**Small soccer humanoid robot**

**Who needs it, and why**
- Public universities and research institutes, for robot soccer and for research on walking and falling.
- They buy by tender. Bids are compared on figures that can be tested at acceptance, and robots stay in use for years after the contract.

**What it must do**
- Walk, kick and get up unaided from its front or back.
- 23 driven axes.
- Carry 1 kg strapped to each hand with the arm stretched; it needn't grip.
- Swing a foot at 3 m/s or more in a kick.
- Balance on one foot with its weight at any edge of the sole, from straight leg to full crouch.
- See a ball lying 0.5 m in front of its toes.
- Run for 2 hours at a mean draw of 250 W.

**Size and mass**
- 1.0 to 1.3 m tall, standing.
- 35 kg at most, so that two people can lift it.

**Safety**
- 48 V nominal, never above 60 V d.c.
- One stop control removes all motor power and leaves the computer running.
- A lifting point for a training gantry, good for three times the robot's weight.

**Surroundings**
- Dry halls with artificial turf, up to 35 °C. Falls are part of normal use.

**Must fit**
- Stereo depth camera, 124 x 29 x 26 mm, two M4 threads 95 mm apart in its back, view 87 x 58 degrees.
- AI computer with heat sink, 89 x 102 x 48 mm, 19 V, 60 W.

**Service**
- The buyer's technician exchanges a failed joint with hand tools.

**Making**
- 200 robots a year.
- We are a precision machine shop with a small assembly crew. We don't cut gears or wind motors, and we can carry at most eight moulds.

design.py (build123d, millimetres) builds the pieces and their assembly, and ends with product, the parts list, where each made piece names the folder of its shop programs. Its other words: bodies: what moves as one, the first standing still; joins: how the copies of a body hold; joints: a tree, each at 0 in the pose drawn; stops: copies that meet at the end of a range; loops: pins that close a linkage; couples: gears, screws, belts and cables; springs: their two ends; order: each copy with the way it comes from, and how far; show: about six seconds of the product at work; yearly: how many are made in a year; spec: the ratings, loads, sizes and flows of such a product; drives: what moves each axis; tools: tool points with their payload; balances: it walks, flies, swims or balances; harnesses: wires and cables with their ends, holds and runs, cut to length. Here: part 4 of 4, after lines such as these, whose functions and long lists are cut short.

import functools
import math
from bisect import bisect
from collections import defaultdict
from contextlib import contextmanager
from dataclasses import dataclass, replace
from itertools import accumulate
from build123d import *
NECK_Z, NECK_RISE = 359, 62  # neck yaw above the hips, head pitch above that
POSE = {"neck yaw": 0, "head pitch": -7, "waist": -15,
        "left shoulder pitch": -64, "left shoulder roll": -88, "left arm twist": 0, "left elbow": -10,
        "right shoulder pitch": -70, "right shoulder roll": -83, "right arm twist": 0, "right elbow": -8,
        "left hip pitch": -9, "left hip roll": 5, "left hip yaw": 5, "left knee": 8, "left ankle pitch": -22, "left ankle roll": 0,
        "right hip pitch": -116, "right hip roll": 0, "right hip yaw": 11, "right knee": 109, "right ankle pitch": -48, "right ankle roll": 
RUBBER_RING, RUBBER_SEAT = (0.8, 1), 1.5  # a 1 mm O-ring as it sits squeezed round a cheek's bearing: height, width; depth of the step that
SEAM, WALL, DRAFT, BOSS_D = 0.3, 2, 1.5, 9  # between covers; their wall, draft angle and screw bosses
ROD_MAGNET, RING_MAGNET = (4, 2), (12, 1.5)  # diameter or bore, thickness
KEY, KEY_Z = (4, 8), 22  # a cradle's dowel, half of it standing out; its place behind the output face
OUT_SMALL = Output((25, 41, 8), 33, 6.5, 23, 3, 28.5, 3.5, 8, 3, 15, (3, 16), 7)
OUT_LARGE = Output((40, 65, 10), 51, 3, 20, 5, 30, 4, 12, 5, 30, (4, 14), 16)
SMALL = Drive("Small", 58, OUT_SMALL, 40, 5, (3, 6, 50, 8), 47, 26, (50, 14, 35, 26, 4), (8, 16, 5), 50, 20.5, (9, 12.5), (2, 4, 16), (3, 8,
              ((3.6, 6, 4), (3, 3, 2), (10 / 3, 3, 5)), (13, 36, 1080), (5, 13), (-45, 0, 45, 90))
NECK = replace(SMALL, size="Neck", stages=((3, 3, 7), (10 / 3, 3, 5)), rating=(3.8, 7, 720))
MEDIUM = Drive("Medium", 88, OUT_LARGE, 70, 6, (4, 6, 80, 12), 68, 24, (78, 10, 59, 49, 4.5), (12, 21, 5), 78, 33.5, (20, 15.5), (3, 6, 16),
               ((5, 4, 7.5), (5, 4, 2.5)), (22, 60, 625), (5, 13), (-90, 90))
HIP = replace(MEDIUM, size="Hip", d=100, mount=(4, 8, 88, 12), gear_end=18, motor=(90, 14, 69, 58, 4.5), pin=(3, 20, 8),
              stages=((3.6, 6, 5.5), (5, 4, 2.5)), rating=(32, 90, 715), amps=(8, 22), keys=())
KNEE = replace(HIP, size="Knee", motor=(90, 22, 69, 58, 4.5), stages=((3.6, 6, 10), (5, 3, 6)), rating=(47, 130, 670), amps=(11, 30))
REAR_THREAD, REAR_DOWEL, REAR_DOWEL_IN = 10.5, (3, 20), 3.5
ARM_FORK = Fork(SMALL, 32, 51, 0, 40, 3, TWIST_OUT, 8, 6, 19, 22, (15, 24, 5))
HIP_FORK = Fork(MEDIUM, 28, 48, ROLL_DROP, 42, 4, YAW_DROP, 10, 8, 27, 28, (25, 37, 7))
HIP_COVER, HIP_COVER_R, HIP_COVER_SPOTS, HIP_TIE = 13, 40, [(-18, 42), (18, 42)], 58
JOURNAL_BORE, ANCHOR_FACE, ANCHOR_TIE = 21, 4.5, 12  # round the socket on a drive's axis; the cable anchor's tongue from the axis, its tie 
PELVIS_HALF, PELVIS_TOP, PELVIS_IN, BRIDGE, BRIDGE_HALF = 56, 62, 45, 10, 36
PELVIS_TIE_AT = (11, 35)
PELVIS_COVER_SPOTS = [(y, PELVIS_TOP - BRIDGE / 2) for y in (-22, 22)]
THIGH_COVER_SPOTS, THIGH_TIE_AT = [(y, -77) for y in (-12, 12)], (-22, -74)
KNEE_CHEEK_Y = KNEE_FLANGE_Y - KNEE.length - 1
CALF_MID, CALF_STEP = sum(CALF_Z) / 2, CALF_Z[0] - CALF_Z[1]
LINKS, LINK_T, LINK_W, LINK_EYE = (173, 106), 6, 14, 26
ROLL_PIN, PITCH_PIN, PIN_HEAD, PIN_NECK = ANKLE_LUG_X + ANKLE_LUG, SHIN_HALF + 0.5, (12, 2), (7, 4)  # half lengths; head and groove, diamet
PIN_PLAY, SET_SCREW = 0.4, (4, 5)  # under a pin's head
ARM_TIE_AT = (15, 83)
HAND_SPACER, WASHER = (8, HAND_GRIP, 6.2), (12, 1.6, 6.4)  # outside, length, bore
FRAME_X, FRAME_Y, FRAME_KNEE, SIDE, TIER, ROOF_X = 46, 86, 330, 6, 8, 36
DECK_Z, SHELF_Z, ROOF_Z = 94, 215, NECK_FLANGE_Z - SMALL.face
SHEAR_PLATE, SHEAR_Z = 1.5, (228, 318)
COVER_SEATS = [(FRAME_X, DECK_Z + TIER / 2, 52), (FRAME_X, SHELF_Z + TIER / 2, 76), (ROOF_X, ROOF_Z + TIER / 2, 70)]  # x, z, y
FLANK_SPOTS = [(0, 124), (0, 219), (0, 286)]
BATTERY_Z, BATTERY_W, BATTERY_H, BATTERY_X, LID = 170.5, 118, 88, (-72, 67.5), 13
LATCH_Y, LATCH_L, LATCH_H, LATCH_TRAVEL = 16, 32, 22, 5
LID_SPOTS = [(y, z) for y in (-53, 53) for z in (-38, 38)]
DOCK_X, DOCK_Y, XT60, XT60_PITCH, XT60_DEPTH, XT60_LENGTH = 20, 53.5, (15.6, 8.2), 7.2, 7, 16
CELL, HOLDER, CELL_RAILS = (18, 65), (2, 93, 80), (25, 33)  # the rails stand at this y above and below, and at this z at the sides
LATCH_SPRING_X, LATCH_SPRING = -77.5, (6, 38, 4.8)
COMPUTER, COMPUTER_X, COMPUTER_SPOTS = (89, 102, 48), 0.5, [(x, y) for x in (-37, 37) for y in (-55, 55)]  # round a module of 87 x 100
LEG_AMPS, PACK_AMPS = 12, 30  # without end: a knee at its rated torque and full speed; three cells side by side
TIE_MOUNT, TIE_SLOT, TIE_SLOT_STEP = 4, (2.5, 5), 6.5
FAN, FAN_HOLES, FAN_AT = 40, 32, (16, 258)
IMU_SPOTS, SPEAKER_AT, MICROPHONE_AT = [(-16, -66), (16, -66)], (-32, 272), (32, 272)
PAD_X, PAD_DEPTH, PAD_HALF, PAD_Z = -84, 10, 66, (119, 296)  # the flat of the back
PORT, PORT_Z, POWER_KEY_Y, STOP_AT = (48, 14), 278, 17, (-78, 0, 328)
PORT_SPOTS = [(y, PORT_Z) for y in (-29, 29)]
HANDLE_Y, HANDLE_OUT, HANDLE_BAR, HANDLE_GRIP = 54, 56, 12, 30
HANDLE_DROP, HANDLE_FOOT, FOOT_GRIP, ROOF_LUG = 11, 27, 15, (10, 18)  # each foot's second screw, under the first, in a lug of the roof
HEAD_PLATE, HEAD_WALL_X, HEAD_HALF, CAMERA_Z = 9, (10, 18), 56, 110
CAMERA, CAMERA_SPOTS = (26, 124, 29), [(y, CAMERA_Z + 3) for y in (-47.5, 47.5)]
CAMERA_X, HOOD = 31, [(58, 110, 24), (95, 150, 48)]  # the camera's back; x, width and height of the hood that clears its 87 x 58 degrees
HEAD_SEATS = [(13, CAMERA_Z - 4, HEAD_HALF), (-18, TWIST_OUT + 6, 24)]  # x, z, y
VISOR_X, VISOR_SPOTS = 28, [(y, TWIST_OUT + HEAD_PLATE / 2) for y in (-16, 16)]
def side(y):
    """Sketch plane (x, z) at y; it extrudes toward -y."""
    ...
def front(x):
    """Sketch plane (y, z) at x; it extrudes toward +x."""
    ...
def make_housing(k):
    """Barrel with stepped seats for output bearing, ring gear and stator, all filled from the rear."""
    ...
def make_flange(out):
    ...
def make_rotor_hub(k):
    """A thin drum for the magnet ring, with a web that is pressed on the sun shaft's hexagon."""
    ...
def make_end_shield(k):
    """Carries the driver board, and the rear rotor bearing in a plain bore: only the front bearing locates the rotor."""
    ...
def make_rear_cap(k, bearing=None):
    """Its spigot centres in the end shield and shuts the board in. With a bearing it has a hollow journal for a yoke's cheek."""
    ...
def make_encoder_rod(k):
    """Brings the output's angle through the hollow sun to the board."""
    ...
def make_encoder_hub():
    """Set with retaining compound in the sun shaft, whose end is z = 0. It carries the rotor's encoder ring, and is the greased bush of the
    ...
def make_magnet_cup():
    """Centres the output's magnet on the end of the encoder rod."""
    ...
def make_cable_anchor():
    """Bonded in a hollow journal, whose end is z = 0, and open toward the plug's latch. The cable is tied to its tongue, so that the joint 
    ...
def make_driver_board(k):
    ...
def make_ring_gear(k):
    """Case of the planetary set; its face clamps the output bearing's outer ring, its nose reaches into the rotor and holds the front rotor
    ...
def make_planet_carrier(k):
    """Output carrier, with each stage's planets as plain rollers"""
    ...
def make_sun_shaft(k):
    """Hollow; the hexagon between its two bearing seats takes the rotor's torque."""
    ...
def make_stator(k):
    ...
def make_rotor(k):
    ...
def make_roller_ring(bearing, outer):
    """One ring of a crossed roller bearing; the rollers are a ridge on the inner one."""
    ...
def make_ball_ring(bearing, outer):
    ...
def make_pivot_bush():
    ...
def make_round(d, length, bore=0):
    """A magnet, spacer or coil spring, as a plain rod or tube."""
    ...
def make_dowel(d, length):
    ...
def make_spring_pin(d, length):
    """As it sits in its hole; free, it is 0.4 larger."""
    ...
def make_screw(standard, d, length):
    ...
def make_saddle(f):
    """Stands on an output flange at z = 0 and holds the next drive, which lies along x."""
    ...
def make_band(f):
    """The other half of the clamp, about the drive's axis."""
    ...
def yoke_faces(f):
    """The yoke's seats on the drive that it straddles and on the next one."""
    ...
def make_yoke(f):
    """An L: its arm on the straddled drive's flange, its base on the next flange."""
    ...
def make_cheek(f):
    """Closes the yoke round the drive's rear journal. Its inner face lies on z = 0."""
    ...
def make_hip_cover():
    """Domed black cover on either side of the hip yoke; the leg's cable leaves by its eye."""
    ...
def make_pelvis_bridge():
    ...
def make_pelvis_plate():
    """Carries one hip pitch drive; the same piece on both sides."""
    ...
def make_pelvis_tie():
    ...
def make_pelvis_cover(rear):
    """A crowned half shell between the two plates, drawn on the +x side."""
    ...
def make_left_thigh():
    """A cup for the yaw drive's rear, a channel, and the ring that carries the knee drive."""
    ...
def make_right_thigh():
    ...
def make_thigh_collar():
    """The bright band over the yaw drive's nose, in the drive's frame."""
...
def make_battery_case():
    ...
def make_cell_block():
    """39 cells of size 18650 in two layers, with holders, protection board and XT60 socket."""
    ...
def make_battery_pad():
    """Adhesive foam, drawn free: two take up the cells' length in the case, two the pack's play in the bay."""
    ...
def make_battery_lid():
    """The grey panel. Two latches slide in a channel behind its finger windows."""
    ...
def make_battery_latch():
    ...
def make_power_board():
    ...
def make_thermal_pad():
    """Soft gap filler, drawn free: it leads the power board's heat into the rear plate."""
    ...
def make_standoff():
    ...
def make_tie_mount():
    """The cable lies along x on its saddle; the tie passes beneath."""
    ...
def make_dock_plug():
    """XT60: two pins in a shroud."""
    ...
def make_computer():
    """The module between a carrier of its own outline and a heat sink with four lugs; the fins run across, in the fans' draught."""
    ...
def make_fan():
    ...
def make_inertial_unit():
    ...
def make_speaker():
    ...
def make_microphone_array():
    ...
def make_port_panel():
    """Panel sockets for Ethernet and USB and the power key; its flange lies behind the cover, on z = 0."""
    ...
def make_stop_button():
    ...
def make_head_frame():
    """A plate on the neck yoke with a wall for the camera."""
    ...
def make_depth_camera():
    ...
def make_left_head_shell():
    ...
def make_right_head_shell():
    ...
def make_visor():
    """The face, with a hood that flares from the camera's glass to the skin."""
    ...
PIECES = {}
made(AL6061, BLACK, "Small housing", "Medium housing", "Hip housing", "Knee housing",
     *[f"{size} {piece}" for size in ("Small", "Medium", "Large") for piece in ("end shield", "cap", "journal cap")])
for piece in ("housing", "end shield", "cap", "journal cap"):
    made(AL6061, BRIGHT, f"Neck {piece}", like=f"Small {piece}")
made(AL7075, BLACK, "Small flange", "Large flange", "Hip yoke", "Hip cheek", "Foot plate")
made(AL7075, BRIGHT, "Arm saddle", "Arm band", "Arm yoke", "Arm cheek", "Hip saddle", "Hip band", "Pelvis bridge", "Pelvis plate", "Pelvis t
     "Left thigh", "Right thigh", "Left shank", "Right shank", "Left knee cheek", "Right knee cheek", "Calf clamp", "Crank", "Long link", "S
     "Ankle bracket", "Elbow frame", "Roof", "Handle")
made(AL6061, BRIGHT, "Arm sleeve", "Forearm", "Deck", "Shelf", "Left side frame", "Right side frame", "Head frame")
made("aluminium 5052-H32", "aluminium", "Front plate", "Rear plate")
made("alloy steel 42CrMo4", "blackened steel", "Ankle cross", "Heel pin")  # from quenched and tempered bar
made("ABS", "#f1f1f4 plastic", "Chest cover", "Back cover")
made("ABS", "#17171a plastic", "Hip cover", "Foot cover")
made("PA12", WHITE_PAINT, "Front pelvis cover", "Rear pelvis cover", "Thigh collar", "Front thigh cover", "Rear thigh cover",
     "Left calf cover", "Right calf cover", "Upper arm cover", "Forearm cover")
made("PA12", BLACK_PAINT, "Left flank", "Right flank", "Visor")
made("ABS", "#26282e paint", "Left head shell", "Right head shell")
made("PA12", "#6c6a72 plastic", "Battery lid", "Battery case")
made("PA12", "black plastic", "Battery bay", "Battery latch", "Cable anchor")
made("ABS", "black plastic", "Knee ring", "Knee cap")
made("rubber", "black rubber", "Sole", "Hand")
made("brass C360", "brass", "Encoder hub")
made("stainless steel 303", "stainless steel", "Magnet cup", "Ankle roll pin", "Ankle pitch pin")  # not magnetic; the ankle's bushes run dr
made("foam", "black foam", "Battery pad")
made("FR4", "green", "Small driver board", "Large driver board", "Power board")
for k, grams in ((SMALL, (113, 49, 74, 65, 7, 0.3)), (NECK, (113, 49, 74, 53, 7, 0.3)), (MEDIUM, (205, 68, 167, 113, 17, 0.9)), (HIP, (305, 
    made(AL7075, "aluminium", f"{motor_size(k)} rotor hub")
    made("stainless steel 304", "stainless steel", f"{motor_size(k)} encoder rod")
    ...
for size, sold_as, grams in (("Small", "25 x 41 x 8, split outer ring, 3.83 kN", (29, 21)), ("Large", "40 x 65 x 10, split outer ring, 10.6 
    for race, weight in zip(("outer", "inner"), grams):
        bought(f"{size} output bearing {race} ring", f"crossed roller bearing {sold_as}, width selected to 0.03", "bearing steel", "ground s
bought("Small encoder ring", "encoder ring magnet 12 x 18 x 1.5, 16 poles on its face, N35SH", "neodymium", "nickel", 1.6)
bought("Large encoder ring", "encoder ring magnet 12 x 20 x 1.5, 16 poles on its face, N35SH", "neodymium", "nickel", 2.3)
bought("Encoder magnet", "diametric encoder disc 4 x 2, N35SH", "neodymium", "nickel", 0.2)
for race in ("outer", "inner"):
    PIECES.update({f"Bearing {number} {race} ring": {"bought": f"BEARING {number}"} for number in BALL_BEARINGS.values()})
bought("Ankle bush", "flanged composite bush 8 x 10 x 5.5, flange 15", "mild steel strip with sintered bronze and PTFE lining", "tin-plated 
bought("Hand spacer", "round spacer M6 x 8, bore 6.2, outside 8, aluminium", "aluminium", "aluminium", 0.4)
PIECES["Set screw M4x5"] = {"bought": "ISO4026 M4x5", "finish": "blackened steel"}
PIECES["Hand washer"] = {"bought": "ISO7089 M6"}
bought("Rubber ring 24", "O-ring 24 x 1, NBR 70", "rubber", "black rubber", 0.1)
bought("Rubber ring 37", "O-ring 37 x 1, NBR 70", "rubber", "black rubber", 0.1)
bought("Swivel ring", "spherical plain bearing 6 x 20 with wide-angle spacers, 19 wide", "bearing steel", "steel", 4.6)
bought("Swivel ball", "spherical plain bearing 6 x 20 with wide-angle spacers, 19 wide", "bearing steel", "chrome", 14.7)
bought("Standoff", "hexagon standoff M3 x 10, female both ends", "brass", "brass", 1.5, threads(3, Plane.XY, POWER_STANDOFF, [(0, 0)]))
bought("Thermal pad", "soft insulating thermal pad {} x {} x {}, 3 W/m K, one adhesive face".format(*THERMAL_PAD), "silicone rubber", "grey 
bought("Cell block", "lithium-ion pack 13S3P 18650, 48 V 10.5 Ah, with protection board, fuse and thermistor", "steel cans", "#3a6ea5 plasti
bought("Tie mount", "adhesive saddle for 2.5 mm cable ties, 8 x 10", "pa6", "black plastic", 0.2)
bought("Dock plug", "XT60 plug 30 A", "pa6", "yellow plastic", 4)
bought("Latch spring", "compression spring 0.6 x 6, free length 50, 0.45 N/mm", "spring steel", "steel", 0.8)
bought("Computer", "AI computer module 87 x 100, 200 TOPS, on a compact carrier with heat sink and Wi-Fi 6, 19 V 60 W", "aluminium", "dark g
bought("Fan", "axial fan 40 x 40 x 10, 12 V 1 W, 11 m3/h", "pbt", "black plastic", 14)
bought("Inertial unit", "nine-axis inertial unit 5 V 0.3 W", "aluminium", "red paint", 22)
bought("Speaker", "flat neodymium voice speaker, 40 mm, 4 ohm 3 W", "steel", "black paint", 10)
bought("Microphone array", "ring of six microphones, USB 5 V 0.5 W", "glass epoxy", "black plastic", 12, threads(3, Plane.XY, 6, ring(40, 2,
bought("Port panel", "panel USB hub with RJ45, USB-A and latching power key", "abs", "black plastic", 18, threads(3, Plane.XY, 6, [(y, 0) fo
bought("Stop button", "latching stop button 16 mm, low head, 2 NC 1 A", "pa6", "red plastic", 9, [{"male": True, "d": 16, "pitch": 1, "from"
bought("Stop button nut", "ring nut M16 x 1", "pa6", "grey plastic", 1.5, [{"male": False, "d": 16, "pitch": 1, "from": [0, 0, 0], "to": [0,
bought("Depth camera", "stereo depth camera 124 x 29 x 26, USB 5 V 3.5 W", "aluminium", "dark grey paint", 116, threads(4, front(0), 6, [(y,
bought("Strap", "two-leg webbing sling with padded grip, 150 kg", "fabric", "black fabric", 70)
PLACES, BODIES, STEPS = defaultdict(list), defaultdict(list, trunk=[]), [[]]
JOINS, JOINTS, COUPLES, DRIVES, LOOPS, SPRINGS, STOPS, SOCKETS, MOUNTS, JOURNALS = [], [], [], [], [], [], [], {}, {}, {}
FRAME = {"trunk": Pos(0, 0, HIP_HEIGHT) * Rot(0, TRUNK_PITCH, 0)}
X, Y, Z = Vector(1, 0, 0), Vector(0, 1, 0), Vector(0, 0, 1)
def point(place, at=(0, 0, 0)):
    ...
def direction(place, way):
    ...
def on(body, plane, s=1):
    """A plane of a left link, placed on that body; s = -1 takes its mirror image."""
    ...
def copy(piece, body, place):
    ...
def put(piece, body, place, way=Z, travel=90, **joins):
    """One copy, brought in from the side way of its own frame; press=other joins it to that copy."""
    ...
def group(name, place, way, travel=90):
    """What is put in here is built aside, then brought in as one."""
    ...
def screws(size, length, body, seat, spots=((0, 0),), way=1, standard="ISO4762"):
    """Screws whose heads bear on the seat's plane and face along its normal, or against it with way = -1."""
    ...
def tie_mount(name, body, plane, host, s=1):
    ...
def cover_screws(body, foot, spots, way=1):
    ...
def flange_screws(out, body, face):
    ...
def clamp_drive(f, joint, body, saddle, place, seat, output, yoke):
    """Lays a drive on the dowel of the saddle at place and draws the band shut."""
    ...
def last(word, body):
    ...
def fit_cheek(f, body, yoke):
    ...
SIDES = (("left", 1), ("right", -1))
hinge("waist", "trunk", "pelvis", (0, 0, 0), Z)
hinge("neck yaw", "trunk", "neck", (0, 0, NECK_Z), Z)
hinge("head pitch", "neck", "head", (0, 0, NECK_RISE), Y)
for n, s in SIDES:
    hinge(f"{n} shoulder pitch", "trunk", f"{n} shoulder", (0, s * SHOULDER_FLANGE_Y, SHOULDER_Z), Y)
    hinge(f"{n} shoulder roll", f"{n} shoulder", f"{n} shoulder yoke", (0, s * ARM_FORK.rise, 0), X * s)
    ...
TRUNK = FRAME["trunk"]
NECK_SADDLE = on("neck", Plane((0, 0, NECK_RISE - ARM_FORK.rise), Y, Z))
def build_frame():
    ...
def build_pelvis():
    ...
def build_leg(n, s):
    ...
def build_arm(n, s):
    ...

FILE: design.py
def build_head():
    h, head, f = "head", FRAME["head"], ARM_FORK
    yoke = on(h, Plane((0, 0, 0), Y, Z))
    hub, base = (yoke * face.location for face in yoke_faces(f))
    saddle = put("Arm saddle", "neck", NECK_SADDLE)
    flange_screws(OUT_SMALL, "neck", NECK_SADDLE)
    clamp_drive(f, "head pitch", "neck", saddle, NECK_SADDLE, on("neck", Plane((0, f.flange_x, NECK_RISE), -X, -Y)), h, yoke)
    tie_mount("nape", "neck", Plane((-f.ear, -12, NECK_RISE - 5.5), Y, -X), saddle)
    with group("head frame", yoke, X):
        put("Arm yoke", h, yoke)
        put("Head frame", h, head)
        flange_screws(OUT_SMALL, h, base)
        put("Depth camera", h, head * Pos(CAMERA_X, 0, CAMERA_Z), X)
        screws(4, 25, h, on(h, front(HEAD_WALL_X[0])), CAMERA_SPOTS, -1)
    flange_screws(OUT_SMALL, h, hub)
    fit_cheek(f, h, yoke)

def close_covers():
    t, h, head, pack = "trunk", "head", FRAME["head"], TRUNK * Pos(0, 0, BATTERY_Z)
    put("Visor", h, head, X)
    cover_screws(h, on(h, front(VISOR_X)), VISOR_SPOTS)
    for n, s in SIDES:
        put(f"{n.title()} head shell", h, head, Y * s)
        for x, z, y in HEAD_SEATS:
            cover_screws(h, on(h, side(s * y)), [(x, z)], -s)
    with group("battery", pack, -X, 160):
        lid = put("Battery lid", t, pack)
        for n, s in SIDES:
            latch = put("Battery latch", f"{n} latch", pack * Rot(90 - 90 * s, 0, 0), X)
            JOINTS.append({"name": f"{n} latch", "type": "slide", "on": t, "moves": f"{n} latch", "at": point(pack, (LATCH_SPRING_X, s * LATCH_Y, 0)),
                           "axis": direction(pack, Y * -s), "range": [0, LATCH_TRAVEL]})
            STOPS.extend({"joint": f"{n} latch", "at": end, "between": [latch, lid]} for end in (0, LATCH_TRAVEL))
        spring = put("Latch spring", t, pack * side(LATCH_SPRING[1] / 2).location * Pos(LATCH_SPRING_X, 0), X)
        SPRINGS.append({"copy": spring, **{end: [f"{n} latch", point(pack, (LATCH_SPRING_X, s * LATCH_SPRING[1] / 2, 0))] for end, (n, s) in zip(("from", "to"), SIDES)}})
        cells = put("Cell block", t, pack, X)
        for e in (-1, 1):
            put("Battery pad", t, pack * front(BATTERY_X[0] + 3 * HOLDER[0] + 2 * CELL[1]).location * Pos(0, e * HOLDER[2] / 4), Z, 30, glue=cells)
        put("Battery case", t, pack, X, 160, glue=cells)  # neutral silicone along the rails
        screws(2.9, 13, t, pack * front(BATTERY_X[0] - 5).location, LID_SPOTS, -1, "TAPPING")
    with group("back", TRUNK, -X):
        put("Back cover", t, TRUNK)
        put("Port panel", t, on(t, front(PAD_X + WALL)) * Pos(0, PORT_Z))
        screws(3, 8, t, on(t, front(PAD_X)), PORT_SPOTS, -1, "ISO7380")
        stop = on(t, Plane(STOP_AT, Y, -X))
        put("Stop button", t, stop)
        put("Stop button nut", t, stop * Pos(0, 0, -6), -Z)
    for way, piece in ((-1, "Rear pelvis cover"), (1, "Front pelvis cover")):
        if way == 1:
            put("Chest cover", t, TRUNK, [X * 72, Y * 230])
        for x, z, y in COVER_SEATS:
            cover_screws(t, on(t, front(way * x)), [(-y, z), (y, z)], way)
        turn = FRAME["pelvis"] * Rot(0, 0, 90 - 90 * way)
        put(piece, "pelvis", turn, X, 60)
        cover_screws("pelvis", turn * front(BRIDGE_HALF).location, PELVIS_COVER_SPOTS)
    for n, s in SIDES:
        put(f"{n.title()} flank", t, TRUNK, Y * s, 20)
        cover_screws(t, on(t, side(s * (FRAME_Y + SIDE))), FLANK_SPOTS, -s)
    feet = TRUNK * Pos(-ROOF_X, 0, ROOF_Z + TIER / 2)
    handle = put("Handle", t, feet, -X)
    screws(5, 40, t, feet * front(-HANDLE_GRIP).location, [(-HANDLE_Y, 0), (HANDLE_Y, 0)], -1)
    screws(5, 25, t, feet * front(-FOOT_GRIP).location, [(-HANDLE_Y, -HANDLE_DROP), (HANDLE_Y, -HANDLE_DROP)], -1)
    STEPS[-1].append({"put": [copy("Strap", t, feet * Pos(-HANDLE_OUT, 0))], "in_place": "tied"})
    JOINS.append(["Strap-1", handle, "tie"])


build_frame()
build_pelvis()
build_head()
for n, s in SIDES:
    build_leg(n, s)
close_covers()
for n, s in SIDES:
    build_arm(n, s)


# ---------------------------------------------------------------- wiring
# Rails   +BATT   48 V from the pack, through dock plug and J1 to the 30 A main fuse
#         MOTORS  48 V behind two switches in series, each held on by one contact of the stop button (J8) and by the controller; a chopper burns what the pack won't take back.
#                 15 A fuse to each leg (J2 with the waist, J3), 7 A to each arm (J4, J5), 4 A to the neck (J6)
#         KEYED   48 V behind the panel's power key (J13). From it: +19V, 5 A for the computer (J7); +12V, 1 A for the logic and, by a 0.5 A fuse,
#                 the fans (J11, J12: left in, right out); +5V for the inertial unit (J10)
# Drives  each has its own three-phase driver, with the stator's leads soldered in and both encoder chips on its underside; there are no brakes, but a driver without supply shorts its windings.
#         Supply and a twisted CAN pair run from drive to drive, one cable a hop; U4 bridges the three buses to the computer's USB (J9).
#         Where a cable crosses a joint it is tied on both sides, so that no plug is worked
# Senses  camera, microphones and port panel hang on the computer's USB, the speaker on its audio output
LEG_LOOM, CALF_LOOM, ARM_LOOM = 6.5, 5, 4.4  # across, with the braid
CONTACT_AMPS = 6.5  # Micro-Fit 3.0 with AWG18, six ways loaded
HARNESSES = []
T = "trunk"


def spot(body, x, y, z):
    return point(FRAME[body], (x, y, z))


def tie(piece, body, at, along):
    return {"tie": last(piece, body), "at": spot(body, *at), "along": direction(FRAME[body], along)}


def mounted(name, d, way=1):
    """A bundle of that diameter, tied to a tie mount or a cable anchor."""
    piece, number = MOUNTS[name].split("-")
    place, lift = PLACES[piece][int(number) - 1], d / 2 + 0.1
    at, along = ((0, 0, TIE_MOUNT + lift), X) if piece == "Tie mount" else ((lift - ANCHOR_FACE, 0, ANCHOR_TIE), Z)
    return {"tie": MOUNTS[name], "at": point(place, at), "along": direction(place, along * way)}


def port(joint, hand, **more):
    """A drive's socket: 1 and -1 at its rim, 0 on its axis."""
    return {"board": SOCKETS[joint], "ref": ("J3", "J1", "J2")[hand], "keyed": "all sockets of a drive lie on one bus", **({"amps": CONTACT_AMPS} if "Large" in SOCKETS[joint] else {}), **more}


def power(ref, **more):
    return {"board": "Power board-1", "ref": ref, "keyed": "by the cable's length and label", **more}


def socket(piece, by, at, out, row, body=T, **more):
    return {"on": piece, "by": by, "at": spot(body, *at), "out": direction(FRAME[body], out), "row": direction(FRAME[body], row), **more}


def computer(by, x, s):
    return socket("Computer-1", by, (x, s * (COMPUTER[1] / 2 - 8), SHELF_Z + TIER + COMPUTER[2] / 2), Z, X, keyed="by the cable's length and label")


def harness(name, after, start, route, end, cover=None, **contents):
    """route: free lengths, points and ties in turn."""
    holds = {f"t{i}": item for i, item in enumerate(route) if isinstance(item, dict)}
    via = ["a", *(f"t{i}" if isinstance(item, dict) else item for i, item in enumerate(route)), "b"]
    HARNESSES.append({"name": name, "after": after, "ends": {"a": start, "b": end}, "holds": holds, "runs": [{"via": via, "cover": cover} if cover else via], **contents})


def leads(*cores):
    return [[net, f"a.{i}", f"b.{i}", *wire] for i, (net, *wire) in enumerate(cores, 1) if net]


def bus(pairs, amps, ref="", number="", awg=18, ways=None):
    """Supply and CAN. ref and number name the power board's nets where the cable starts there; ways: of the first plug, if it has more than the second."""
    plus, high, low = (f"{net}{suffix}>{net}" if ref else net for net, suffix in (("+48V", f"_{ref}"), ("CANH", number), ("CANL", number)))
    a, b = ways // 2 if ways else pairs + 1, pairs + 1  # pins in a row
    wires = [[net, f"a.{row * a + i}", f"b.{row * b + i}", f"AWG{awg} {colour} silicone", amps / pairs] for row, (net, colour) in enumerate(((plus, "red"), ("GND", "black"))) for i in range(1, b)]
    cores = [[high, str(a), str(b), "yellow", 0.05], [low, str(2 * a), str(2 * b), "green", 0.05]]
    return {"wires": wires, "cables": [{"kind": "2x0.08 twisted pair robot cable", "d": 1.6, "from": "a", "to": "b", "cores": cores}]}  # two thin-walled cores, no jacket


def usb(amps, kind="USB cable"):
    return [{"kind": kind, "d": 3, "from": "a", "to": "b", "amps": amps}]


def jacketed(kind, *cores):
    return [{"kind": kind, "d": 2.8, "from": "a", "to": "b", "cores": [[net, str(i), str(i), *core] for i, (net, *core) in enumerate(cores, 1) if net]}]


def wire_leg(n, s):
    pelvis, hip, fork, thigh, shank = "pelvis", f"{n} hip", f"{n} hip yoke", f"{n} thigh", f"{n} shank"
    name, fitted, covered = n.title(), last("Screw M3x8", fork), "Rear pelvis cover-1"
    down = [120, spot(T, -60, s * 76, 245), spot(T, -52, s * 70, 219), spot(T, -45, s * 76, 190), tie(f"{name} side frame", T, (-40.5, s * 82.5, 160), -Z)]
    across = [tie("Deck", T, (-43.5, s * 66, 106), Y * -s), 146, spot(T, -48, s * 42, 108), spot(T, -58, s * 22, 90),
              {**tie("Rear pelvis cover", pelvis, (-PELVIS_HALF - 8.5, s * PELVIS_TIE_AT[0], PELVIS_TIE_AT[1]), -Z), "after": covered}, 42, spot(pelvis, -59, s * 8, 14)]
    if s == 1:
        harness("Waist", "@rear plate", power("J2", amps=CONTACT_AMPS), [*down, 85, spot(T, -32, 76, 128), spot(T, -10, 60, 118)], port("waist", 1), "braid", **bus(2, LEG_AMPS, "J2", 1))
        harness("Left hip pitch", "@right pelvis half", port("waist", -1), [85, spot(T, 2, 66, 113), spot(T, -22, 80, 107), *across],
                port("left hip pitch", -1, after=covered), "braid", **bus(2, LEG_AMPS))
    else:
        harness("Right hip pitch", "@right pelvis half", power("J3", amps=CONTACT_AMPS), [*down, 70, spot(T, -43, -82, 120), *across],
                port("right hip pitch", 1, after=covered), "braid", **bus(2, LEG_AMPS, "J3", 2))
    harness(f"{name} hip roll", covered, port(f"{n} hip pitch", s),
            [150, spot(pelvis, -66, s * 11, -7), spot(pelvis, -74, s * 36, 10), spot(pelvis, -60, s * 50, 54), mounted(f"{n} leg", LEG_LOOM),
             240, spot(pelvis, 40, s * 66, 62), spot(hip, 48, s * 18, 26), mounted(hip, LEG_LOOM, -1), 60, spot(hip, -20, s * 28, 46)],
            port(f"{n} hip roll", -s), "braid", **bus(2, LEG_AMPS))
    bridge = tie("Hip cover", fork, (HIP_FORK.cheek_x - HIP_FORK.cheek - HIP_COVER - 3.5, 0, -HIP_TIE), -Z)
    inside = tie("Rear thigh cover", thigh, (THIGH_TIE_AT[0], s * -48, THIGH_TIE_AT[1]), (1, s * -0.25, 0))
    harness(f"{name} hip yaw", fitted, port(f"{n} hip roll", 0),
            [ANCHOR_TIE, mounted(f"{n} hip roll", LEG_LOOM), 95, spot(fork, -76, 0, -18), bridge, 160, spot(thigh, -62, s * -22, -40), inside, 68, spot(thigh, 6, s * -60, -68)],
            port(f"{n} hip yaw", s), "braid", **bus(2, LEG_AMPS))
    harness(f"{name} knee", last("Knee ring", thigh), port(f"{n} hip yaw", 0), [47, spot(thigh, -10, s * -13, -78)], port(f"{n} knee", s), **bus(2, LEG_AMPS))
    web = tie("knee cheek", shank, (-2.5, s * (KNEE_CHEEK_Y - HIP_FORK.cheek - 3), -44), (0.55, 0, -0.83))
    harness(f"{name} calf", last("Cable anchor", thigh), port(f"{n} knee", 0),
            [ANCHOR_TIE, mounted(f"{n} knee", CALF_LOOM), 105, spot(shank, -18, s * -72, -12), web, 90, spot(shank, 28, s * -42, -74), spot(shank, 31, s * -29, -91)],
            port(f"{n} upper crank", s), "braid", **bus(1, 4, ways=6))
    harness(f"{name} ankle", last("Calf clamp", shank), port(f"{n} upper crank", -s), [100, spot(shank, 29, s * -22, -118), spot(shank, 29, 0, CALF_MID), spot(shank, 29, s * 22, -150)],
            port(f"{n} lower crank", -s), "braid", **bus(1, 2))


def wire_arm(n, s):
    shoulder, fork, arm = f"{n} shoulder", f"{n} shoulder yoke", f"{n} upper arm"
    name, fitted, ref = n.title(), last("Screw M3x12", fork), "J4" if s == 1 else "J5"
    harness(f"{name} shoulder pitch", "@rear plate", power(ref), [50, spot(T, -57, s * 40, 336)], port(f"{n} shoulder pitch", -s), **bus(1, 3, ref, 3, awg=20))
    harness(f"{name} shoulder roll", "@rear plate", port(f"{n} shoulder pitch", s),
            [65, spot(T, -48, s * 58, 334), mounted(f"{n} arm", ARM_LOOM), 195, spot(T, -44, s * 116, 360), spot(shoulder, 42, s * 16, 30),
             {**mounted(f"{shoulder} in", ARM_LOOM, -1), "after": fitted}, 45, spot(shoulder, -18, s * 22, 38)],
            port(f"{n} shoulder roll", s, after=fitted), "braid", **bus(1, 2, awg=20))
    web = tie("Arm cheek", fork, (ARM_FORK.cheek_x - ARM_FORK.cheek - 3, s * 34, 14.5), Y * s)
    cover = [name for name in BODIES[arm] if "Upper arm cover" in name][s < 0]  # the rear half
    harness(f"{name} arm twist", fitted, port(f"{n} shoulder roll", -s),
            [45, spot(shoulder, -27, s * 13, 18), mounted(f"{shoulder} out", ARM_LOOM, -1), 150, spot(shoulder, -45, s * 18, -26), spot(shoulder, -62, s * 40, 4), web,
             160, spot(arm, -58, s * 28, 15), tie(cover, arm, (-30.5, s * ARM_TIE_AT[1], ARM_TIE_AT[0] + 1), Y * s), 80, spot(arm, -46, s * 92, 14), spot(arm, -52, s * 68, 8)],
            port(f"{n} arm twist", s), "braid", **bus(1, 1.5, awg=20))
    harness(f"{name} elbow", f"@{n} elbow drive", port(f"{n} arm twist", -s), [105, spot(arm, -41, s * 62, -18), spot(arm, -20, s * 76, -36), spot(arm, -2, s * 98, -34)],
            port(f"{n} elbow", s), "braid", **bus(1, 1, awg=20))


def wire_trunk():
    inside, head = "@rear plate", last("Screw M3x12", "head")
    harness("Battery", inside, socket("Dock plug-1", "solder", (DOCK_X + XT60_LENGTH, DOCK_Y, BATTERY_Z), X, Z, pitch=XT60_PITCH),
            [70, spot(T, 58, 66, 168), spot(T, 48, 80, 172), tie("Left side frame", T, (40.5, 81, 188), Z), 82, spot(T, 24, 79, 206), mounted("battery", 9.2, -1),
             112, spot(T, -54, 80, 219), spot(T, -60, 86, 262)],
            power("J1"), wires=leads(("GND", "AWG12 black silicone", PACK_AMPS), ("+BATT", "AWG12 red silicone", PACK_AMPS)))
    harness("Neck yaw", inside, power("J6"), [60, spot(T, -54, -18, 331), spot(T, -41, -10, 320)], port("neck yaw", -1), **bus(1, 1, "J6", 3, awg=20))
    harness("Head pitch", head, port("neck yaw", 1), [70, spot(T, -42, 8, 324), mounted("neck", ARM_LOOM), 115, spot("neck", -56, -38, 40),
                                                      mounted("nape", ARM_LOOM), 75, spot("neck", -50, 2, 68), spot("neck", -52, -18, 76)],
            port("head pitch", 1), "braid", **bus(1, 0.5, awg=20))
    harness("Camera", head, computer("USB-C", -30, 1), [115, spot(T, -36, 28, 296), spot(T, -39, 20, 330), mounted("camera", 3),
                                                       240, spot("neck", -54, 10, 60), spot("head", -42, 6, 70), spot("head", -22, 0, 100)],
            socket("Depth camera-1", "USB-C", (CAMERA_X, 0, CAMERA_Z - 7), -X, Y, "head"), cables=usb(0.7, "USB flex robot cable"))
    harness("Computer supply", inside, power("J7"), [80, spot(T, -48, -76, 278), spot(T, -32, -56, 278)], computer("Micro-Fit 1x2", -30, -1),
            wires=leads(("+19V", "AWG18 red silicone", 3.8), ("GND", "AWG18 black silicone", 3.8)))  # the only single-row Micro-Fit: it fits no 48 V socket
    harness("Computer link", inside, power("J9"), [105, spot(T, -48, -72, 292), spot(T, -18, -52, 286)], computer("JST GH 4", -14, -1),
            cables=jacketed("3x0.08 USB cable", (None,), ("USB_DM", "white", 0.02), ("USB_DP", "green", 0.02), ("GND", "black", 0.05)))
    harness("Inertial unit", inside, power("J10"), [106, spot(T, -58, -36, 222), spot(T, -57, -64, 214), tie("Right side frame", T, (-47.2, -89, 180), -Z), 100, spot(T, -50, -72, 140), spot(T, -30, -59, 114)],
            socket("Inertial unit-1", "JST GH 4", (-12, IMU_SPOTS[0][1] + 7, DECK_Z + TIER + 8), -X, Y),
            cables=jacketed("4x0.08 screened cable", ("+5V", "red", 0.06), ("IMU_RX", "white", 0.01), ("IMU_TX", "green", 0.01), ("GND", "black", 0.06)))
    for i, (n, s) in enumerate(SIDES, 1):
        harness(f"{n.title()} fan", inside, power(f"J1{i}"), [95, spot(T, -56, s * 50, 222), spot(T, -44, s * 65, 225.5), spot(T, -22, s * 78, 238)],
                socket(f"Fan-{i}", "lead", (FAN_AT[0] - FAN / 2, s * (FRAME_Y - 5), FAN_AT[1] - 11), -X, Y, pitch=1.5), wires=leads(("FANS", "AWG28 red", 0.1), ("GND", "AWG28 black", 0.1)))
    harness("Speaker", inside, socket("Speaker-1", "solder", (FRAME_X + SHEAR_PLATE, SPEAKER_AT[0], SPEAKER_AT[1] + 12.5), -X, Y, pitch=5), [55, spot(T, 32, -42, 278)],
            computer("JST PH 2", 30, -1), wires=leads(("SPEAKER+", "AWG26 red", 0.8), ("SPEAKER-", "AWG26 black", 0.8)))
    harness("Microphones", inside, socket("Microphone array-1", "lead", (FRAME_X + SHEAR_PLATE + 6.8, MICROPHONE_AT[0] + 19.8, MICROPHONE_AT[1] + 19.8), Y + Z * 0.3, Z),
            [95, spot(T, 47, 71, 294), spot(T, 30, 58, 288)], computer("JST GH 4", 28, 1), cables=usb(0.1))
    harness("Port panel", inside, computer("JST GH 4", -12, 1), [210, spot(T, -20, 56, 288), spot(T, -47, 72, 295), spot(T, -73, 50, 270), spot(T, -74, 20, 240)],
            socket("Port panel-1", "JST GH 4", (PAD_X + WALL + 8.5, 0, PORT_Z - PORT[1] / 2), -Z, Y), cables=usb(0.5))  # untied, so that the back cover can be drawn off and unplugged
    harness("Stop button", inside, power("J8"), [80, spot(T, -58, 22, 345), spot(T, -48, 6, 342)], socket("Stop button-1", "JST GH 4", (STOP_AT[0] + 18, *STOP_AT[1:]), X, Y),
            wires=leads(("STOP1", "AWG28 yellow", 0.01), ("GND", "AWG28 black", 0.01), ("STOP2", "AWG28 orange", 0.01), ("GND", "AWG28 black", 0.01)))
    harness("Power key", inside, power("J13"), [110, spot(T, -68, -2, 222), spot(T, -74, 20, 240)],
            socket("Port panel-1", "JST GH 3", (PAD_X + WALL + 8.5, POWER_KEY_Y, PORT_Z - PORT[1] / 2), -Z, Y),
            wires=leads(("KEY", "AWG28 blue", 0.01), (None,), ("GND", "AWG28 black", 0.01)))


wire_trunk()
for n, s in SIDES:
    wire_leg(n, s)
    wire_arm(n, s)


def copies(name, piece):
    return [place * piece for place in PLACES[name]]


if __name__ == "__main__":
    assembly = Compound(children=[
        *copies("Deck", make_deck()),  # Deck
        *copies("Medium housing", make_housing(MEDIUM)),  # Medium housing
        *copies("Large flange", make_flange(OUT_LARGE)),  # Large flange
        *copies("Medium encoder rod", make_encoder_rod(MEDIUM)),  # Medium encoder rod
        *copies("Medium rotor hub", make_rotor_hub(MEDIUM)),  # Medium rotor hub
        *copies("Medium end shield", make_end_shield(MEDIUM)),  # Medium end shield
        *copies("Encoder hub", make_encoder_hub()),  # Encoder hub
        *copies("Magnet cup", make_magnet_cup()),  # Magnet cup
        *copies("Large driver board", make_driver_board(HIP)),  # Large driver board
        *copies("Medium cap", make_rear_cap(MEDIUM)),  # Medium cap
        *copies("Left side frame", make_left_side_frame()),  # Left side frame
        *copies("Small housing", make_housing(SMALL)),  # Small housing
        *copies("Small flange", make_flange(OUT_SMALL)),  # Small flange
        *copies("Small encoder rod", make_encoder_rod(SMALL)),  # Small encoder rod
        *copies("Small rotor hub", make_rotor_hub(SMALL)),  # Small rotor hub
        *copies("Small end shield", make_end_shield(SMALL)),  # Small end shield
        *copies("Small driver board", make_driver_board(SMALL)),  # Small driver board
        *copies("Small cap", make_rear_cap(SMALL)),  # Small cap
        *copies("Shelf", make_shelf()),  # Shelf
        *copies("Battery bay", make_battery_bay()),  # Battery bay
        *copies("Roof", make_roof()),  # Roof
        *copies("Neck housing", make_housing(SMALL)),  # Neck housing
        *copies("Neck end shield", make_end_shield(SMALL)),  # Neck end shield
        *copies("Neck cap", make_rear_cap(SMALL)),  # Neck cap
        *copies("Right side frame", make_right_side_frame()),  # Right side frame
        *copies("Front plate", make_shear_plate(False)),  # Front plate
        *copies("Rear plate", make_shear_plate(True)),  # Rear plate
        *copies("Power board", make_power_board()),  # Power board
        *copies("Pelvis bridge", make_pelvis_bridge()),  # Pelvis bridge
        *copies("Pelvis plate", make_pelvis_plate()),  # Pelvis plate
        *copies("Hip housing", make_housing(HIP)),  # Hip housing
        *copies("Hip encoder rod", make_encoder_rod(HIP)),  # Hip encoder rod
        *copies("Hip rotor hub", make_rotor_hub(HIP)),  # Hip rotor hub
        *copies("Large end shield", make_end_shield(HIP)),  # Large end shield
        *copies("Large cap", make_rear_cap(HIP)),  # Large cap
        *copies("Pelvis tie", make_pelvis_tie()),  # Pelvis tie
        *copies("Arm saddle", make_saddle(ARM_FORK)),  # Arm saddle
        *copies("Neck journal cap", make_rear_cap(SMALL, ARM_FORK.bearing)),  # Neck journal cap
        *copies("Arm band", make_band(ARM_FORK)),  # Arm band
        *copies("Arm yoke", make_yoke(ARM_FORK)),  # Arm yoke
        *copies("Head frame", make_head_frame()),  # Head frame
        *copies("Arm cheek", make_cheek(ARM_FORK)),  # Arm cheek
        *copies("Hip saddle", make_saddle(HIP_FORK)),  # Hip saddle
        *copies("Medium journal cap", make_rear_cap(MEDIUM, HIP_FORK.bearing)),  # Medium journal cap
        *copies("Hip band", make_band(HIP_FORK)),  # Hip band
        *copies("Left thigh", make_left_thigh()),  # Left thigh
        *copies("Thigh collar", make_thigh_collar()),  # Thigh collar
        *copies("Knee housing", make_housing(KNEE)),  # Knee housing
        *copies("Knee encoder rod", make_encoder_rod(KNEE)),  # Knee encoder rod
        *copies("Knee rotor hub", make_rotor_hub(KNEE)),  # Knee rotor hub
        *copies("Large journal cap", make_rear_cap(HIP, HIP_FORK.bearing)),  # Large journal cap
        *copies("Knee ring", make_knee_ring()),  # Knee ring
        *copies("Hip yoke", make_yoke(HIP_FORK)),  # Hip yoke
        *copies("Front thigh cover", make_thigh_cover(1)),  # Front thigh cover
        *copies("Rear thigh cover", make_thigh_cover(-1)),  # Rear thigh cover
        *copies("Left shank", make_left_shank()),  # Left shank
        *copies("Ankle bracket", make_ankle_bracket()),  # Ankle bracket
        *copies("Ankle cross", make_ankle_cross()),  # Ankle cross
        *copies("Ankle roll pin", make_ankle_pin(ROLL_PIN)),  # Ankle roll pin
        *copies("Ankle pitch pin", make_ankle_pin(PITCH_PIN)),  # Ankle pitch pin
        *copies("Foot plate", make_foot_plate()),  # Foot plate
        *copies("Sole", make_sole()),  # Sole
        *copies("Foot cover", make_foot_cover()),  # Foot cover
        *copies("Heel pin", make_heel_pin()),  # Heel pin
        *copies("Calf clamp", make_calf_clamp()),  # Calf clamp
        *copies("Left calf cover", make_left_calf_cover()),  # Left calf cover
        *copies("Crank", make_crank()),  # Crank
        *copies("Long link", make_link(LINKS[0])),  # Long link
        *copies("Short link", make_link(LINKS[1])),  # Short link
        *copies("Knee cap", make_knee_cap()),  # Knee cap
        *copies("Left knee cheek", make_left_knee_cheek()),  # Left knee cheek
        *copies("Cable anchor", make_cable_anchor()),  # Cable anchor
        *copies("Hip cheek", make_cheek(HIP_FORK)),  # Hip cheek
        *copies("Hip cover", make_hip_cover()),  # Hip cover
        *copies("Right thigh", make_right_thigh()),  # Right thigh
        *copies("Right shank", make_right_shank()),  # Right shank
        *copies("Right calf cover", make_right_calf_cover()),  # Right calf cover
        *copies("Right knee cheek", make_right_knee_cheek()),  # Right knee cheek
        *copies("Visor", make_visor()),  # Visor
        *copies("Left head shell", make_left_head_shell()),  # Left head shell
        *copies("Right head shell", make_right_head_shell()),  # Right head shell
        *copies("Battery lid", make_battery_lid()),  # Battery lid
        *copies("Battery latch", make_battery_latch()),  # Battery latch
        *copies("Battery pad", make_battery_pad()),  # Battery pad
        *copies("Battery case", make_battery_case()),  # Battery case
        *copies("Back cover", make_back_cover()),  # Back cover
        *copies("Rear pelvis cover", make_pelvis_cover(True)),  # Rear pelvis cover
        *copies("Chest cover", make_chest_cover()),  # Chest cover
        *copies("Front pelvis cover", make_pelvis_cover(False)),  # Front pelvis cover
        *copies("Left flank", make_left_flank()),  # Left flank
        *copies("Right flank", make_right_flank()),  # Right flank
        *copies("Handle", make_handle()),  # Handle
        *copies("Small journal cap", make_rear_cap(SMALL, ARM_FORK.bearing)),  # Small journal cap
        *copies("Arm sleeve", make_arm_sleeve()),  # Arm sleeve
        *copies("Elbow frame", make_elbow_frame()),  # Elbow frame
        *copies("Upper arm cover", make_upper_arm_cover()),  # Upper arm cover
        *copies("Forearm", make_forearm()),  # Forearm
        *copies("Forearm cover", make_forearm_cover()),  # Forearm cover
        *copies("Hand", make_hand()),  # Hand
        *copies("Large output bearing outer ring", make_roller_ring(OUT_LARGE.bearing, True)),  # Large output bearing outer ring
        *copies("Large output bearing inner ring", make_roller_ring(OUT_LARGE.bearing, False)),  # Large output bearing inner ring
        *copies("Medium planet carrier", make_planet_carrier(MEDIUM)),  # Medium planet carrier
        *copies("Medium ring gear", make_ring_gear(MEDIUM)),  # Medium ring gear
        *copies("Spring pin 4x14", make_spring_pin(4, 14)),  # Spring pin 4x14
        *copies("Medium stator", make_stator(MEDIUM)),  # Medium stator
        *copies("Medium sun shaft", make_sun_shaft(MEDIUM)),  # Medium sun shaft
        *copies("Medium rotor", make_rotor(MEDIUM)),  # Medium rotor
        *copies("Bearing 6801 outer ring", make_ball_ring((12, 21, 5), True)),  # Bearing 6801 outer ring
        *copies("Bearing 6801 inner ring", make_ball_ring((12, 21, 5), False)),  # Bearing 6801 inner ring
        *copies("Large encoder ring", make_round(HIP.track_d, *RING_MAGNET[::-1])),  # Large encoder ring
        *copies("Encoder magnet", make_round(*ROD_MAGNET)),  # Encoder magnet
        *copies("Inertial unit", make_inertial_unit()),  # Inertial unit
        *copies("Tie mount", make_tie_mount()),  # Tie mount
        *copies("Small output bearing outer ring", make_roller_ring(OUT_SMALL.bearing, True)),  # Small output bearing outer ring
        *copies("Small output bearing inner ring", make_roller_ring(OUT_SMALL.bearing, False)),  # Small output bearing inner ring
        *copies("Small planet carrier", make_planet_carrier(SMALL)),  # Small planet carrier
        *copies("Small ring gear", make_ring_gear(SMALL)),  # Small ring gear
        *copies("Spring pin 3x8", make_spring_pin(3, 8)),  # Spring pin 3x8
        *copies("Small stator", make_stator(SMALL)),  # Small stator
        *copies("Small sun shaft", make_sun_shaft(SMALL)),  # Small sun shaft
        *copies("Small rotor", make_rotor(SMALL)),  # Small rotor
        *copies("Bearing 688 outer ring", make_ball_ring((8, 16, 5), True)),  # Bearing 688 outer ring
        *copies("Bearing 688 inner ring", make_ball_ring((8, 16, 5), False)),  # Bearing 688 inner ring
        *copies("Small encoder ring", make_round(SMALL.track_d, *RING_MAGNET[::-1])),  # Small encoder ring
        *copies("Fan", make_fan()),  # Fan
        *copies("Computer", make_computer()),  # Computer
        *copies("Dock plug", make_dock_plug()),  # Dock plug
        *copies("Neck planet carrier", make_planet_carrier(NECK)),  # Neck planet carrier
        *copies("Neck ring gear", make_ring_gear(SMALL)),  # Neck ring gear
        *copies("Neck sun shaft", make_sun_shaft(SMALL)),  # Neck sun shaft
        *copies("Speaker", make_speaker()),  # Speaker
        *copies("Microphone array", make_microphone_array()),  # Microphone array
        *copies("Standoff", make_standoff()),  # Standoff
        *copies("Thermal pad", make_thermal_pad()),  # Thermal pad
        *copies("Hip planet carrier", make_planet_carrier(HIP)),  # Hip planet carrier
        *copies("Hip ring gear", make_ring_gear(HIP)),  # Hip ring gear
        *copies("Spring pin 3x20", make_spring_pin(3, 20)),  # Spring pin 3x20
        *copies("Hip stator", make_stator(HIP)),  # Hip stator
        *copies("Hip sun shaft", make_sun_shaft(HIP)),  # Hip sun shaft
        *copies("Hip rotor", make_rotor(HIP)),  # Hip rotor
        *copies("Depth camera", make_depth_camera()),  # Depth camera
        *copies("Bearing 6802 outer ring", make_ball_ring((15, 24, 5), True)),  # Bearing 6802 outer ring
        *copies("Bearing 6802 inner ring", make_ball_ring((15, 24, 5), False)),  # Bearing 6802 inner ring
        *copies("Knee planet carrier", make_planet_carrier(KNEE)),  # Knee planet carrier
        *copies("Knee ring gear", make_ring_gear(KNEE)),  # Knee ring gear

        *copies("Knee stator", make_stator(KNEE)),  # Knee stator
        *copies("Knee sun shaft", make_sun_shaft(KNEE)),  # Knee sun shaft
        *copies("Knee rotor", make_rotor(KNEE)),  # Knee rotor
        *copies("Ankle bush", make_pivot_bush()),  # Ankle bush
        *copies("Dowel 4x8", make_dowel(*KEY)),  # Dowel 4x8
        *copies("Dowel 3x20", make_dowel(*REAR_DOWEL)),  # Dowel 3x20
        *copies("Set screw M4x5", make_screw("ISO4026", *SET_SCREW)),  # Set screw M4x5
        *copies("Swivel ring", make_swivel(True)),  # Swivel ring
        *copies("Swivel ball", make_swivel(False)),  # Swivel ball
        *copies("Bearing 6805 outer ring", make_ball_ring((25, 37, 7), True)),  # Bearing 6805 outer ring
        *copies("Bearing 6805 inner ring", make_ball_ring((25, 37, 7), False)),  # Bearing 6805 inner ring
        *copies("Rubber ring 24", make_round(24 + 2 * RUBBER_RING[0], RUBBER_RING[1], 24)),  # Rubber ring 24
        *copies("Rubber ring 37", make_round(37 + 2 * RUBBER_RING[0], RUBBER_RING[1], 37)),  # Rubber ring 37
        *copies("Latch spring", make_round(*LATCH_SPRING)),  # Latch spring
        *copies("Cell block", make_cell_block()),  # Cell block
        *copies("Port panel", make_port_panel()),  # Port panel
        *copies("Stop button", make_stop_button()),  # Stop button
        *copies("Stop button nut", make_round(20, 4, 16)),  # Stop button nut
        *copies("Strap", make_strap()),  # Strap
        *copies("Hand spacer", make_round(*HAND_SPACER)),  # Hand spacer
        *copies("Hand washer", make_round(*WASHER)),  # Hand washer
        *copies("Screw M4x14", make_screw("ISO4762", 4, 14)),  # Screw M4x14
        *copies("Screw M3x16", make_screw("ISO4762", 3, 16)),  # Screw M3x16
        *copies("Sunk screw M4x12", make_screw("ISO10642", 4, 12)),  # Sunk screw M4x12
        *copies("Screw M3x8", make_screw("ISO4762", 3, 8)),  # Screw M3x8
        *copies("Screw M2x16", make_screw("ISO4762", 2, 16)),  # Screw M2x16
        *copies("Sunk screw M3x8", make_screw("ISO10642", 3, 8)),  # Sunk screw M3x8
        *copies("Button screw M3x6", make_screw("ISO7380", 3, 6)),  # Button screw M3x6
        *copies("Button screw M3x8", make_screw("ISO7380", 3, 8)),  # Button screw M3x8
        *copies("Screw M5x12", make_screw("ISO4762", 5, 12)),  # Screw M5x12
        *copies("Screw M4x25", make_screw("ISO4762", 4, 25)),  # Screw M4x25
        *copies("Screw M4x16", make_screw("ISO4762", 4, 16)),  # Screw M4x16
        *copies("Screw M3x12", make_screw("ISO4762", 3, 12)),  # Screw M3x12
        *copies("Screw M4x12", make_screw("ISO4762", 4, 12)),  # Screw M4x12
        *copies("Sunk screw M5x12", make_screw("ISO10642", 5, 12)),  # Sunk screw M5x12
        *copies("Screw M3x30", make_screw("ISO4762", 3, 30)),  # Screw M3x30
        *copies("Sunk screw M4x10", make_screw("ISO10642", 4, 10)),  # Sunk screw M4x10
        *copies("Button screw M6x25", make_screw("ISO7380", 6, 25)),  # Button screw M6x25
        *copies("Button screw M6x30", make_screw("ISO7380", 6, 30)),  # Button screw M6x30
        *copies("Tapping screw 2.9x13", make_screw("TAPPING", 2.9, 13)),  # Tapping screw 2.9x13
        *copies("Screw M5x25", make_screw("ISO4762", 5, 25)),  # Screw M5x25
        *copies("Screw M5x40", make_screw("ISO4762", 5, 40)),  # Screw M5x40
        *copies("Button screw M4x10", make_screw("ISO7380", 4, 10)),  # Button screw M4x10
        *copies("Tapping screw 2.9x16", make_screw("TAPPING", 2.9, 16)),  # Tapping screw 2.9x16
        *copies("Button screw M6x20", make_screw("ISO7380", 6, 20)),  # Button screw M6x20
    ])


def pose(**angles):
    return {name.replace("_", " "): angle - POSE[name.replace("_", " ")] for name, angle in angles.items()}


SHOW = [(1.0, pose(neck_yaw=55, head_pitch=-16, left_knee=115, left_ankle_pitch=-45)),
        (1.2, pose(neck_yaw=-55, waist=0, left_hip_pitch=-110, left_hip_roll=8, left_hip_yaw=10, right_hip_roll=6, right_knee=116, right_ankle_roll=0)),
        (0.8, pose(neck_yaw=0, head_pitch=35, left_hip_pitch=-25, left_hip_roll=25, right_hip_pitch=-108, right_hip_yaw=25, right_ankle_pitch=-42)),
        (0.6, pose(head_pitch=0, left_hip_pitch=10, left_hip_yaw=35, left_knee=2, left_ankle_pitch=12, left_ankle_roll=10)),
        (1.2, pose(left_shoulder_pitch=-130, left_shoulder_roll=-35, left_arm_twist=40, left_elbow=-85,
                   right_shoulder_pitch=-110, right_shoulder_roll=-55, right_arm_twist=30, right_elbow=-60)),
        (1.2, dict.fromkeys(POSE, 0))]

product = {
    "name": "Soccer humanoid, 23 axes",
    "yearly": 200,
    "pieces": PIECES, "bodies": BODIES, "joins": JOINS, "joints": JOINTS, "couples": COUPLES, "loops": LOOPS, "springs": SPRINGS, "stops": STOPS,
    "drives": DRIVES, "harnesses": HARNESSES, "order": STEPS[0],
    "tools": [{"on": f"Hand-{i}", "at": point(place), "payload_kg": 1} for i, place in enumerate(PLACES["Hand"], 1)],  # the balls push and prop
    "balances": True,
    "show": [{"move": move, "seconds": seconds} for seconds, move in SHOW],
    "spec": {"grams": 30000, "volts": 48, "watts": 250, "run_hours": 2},
}
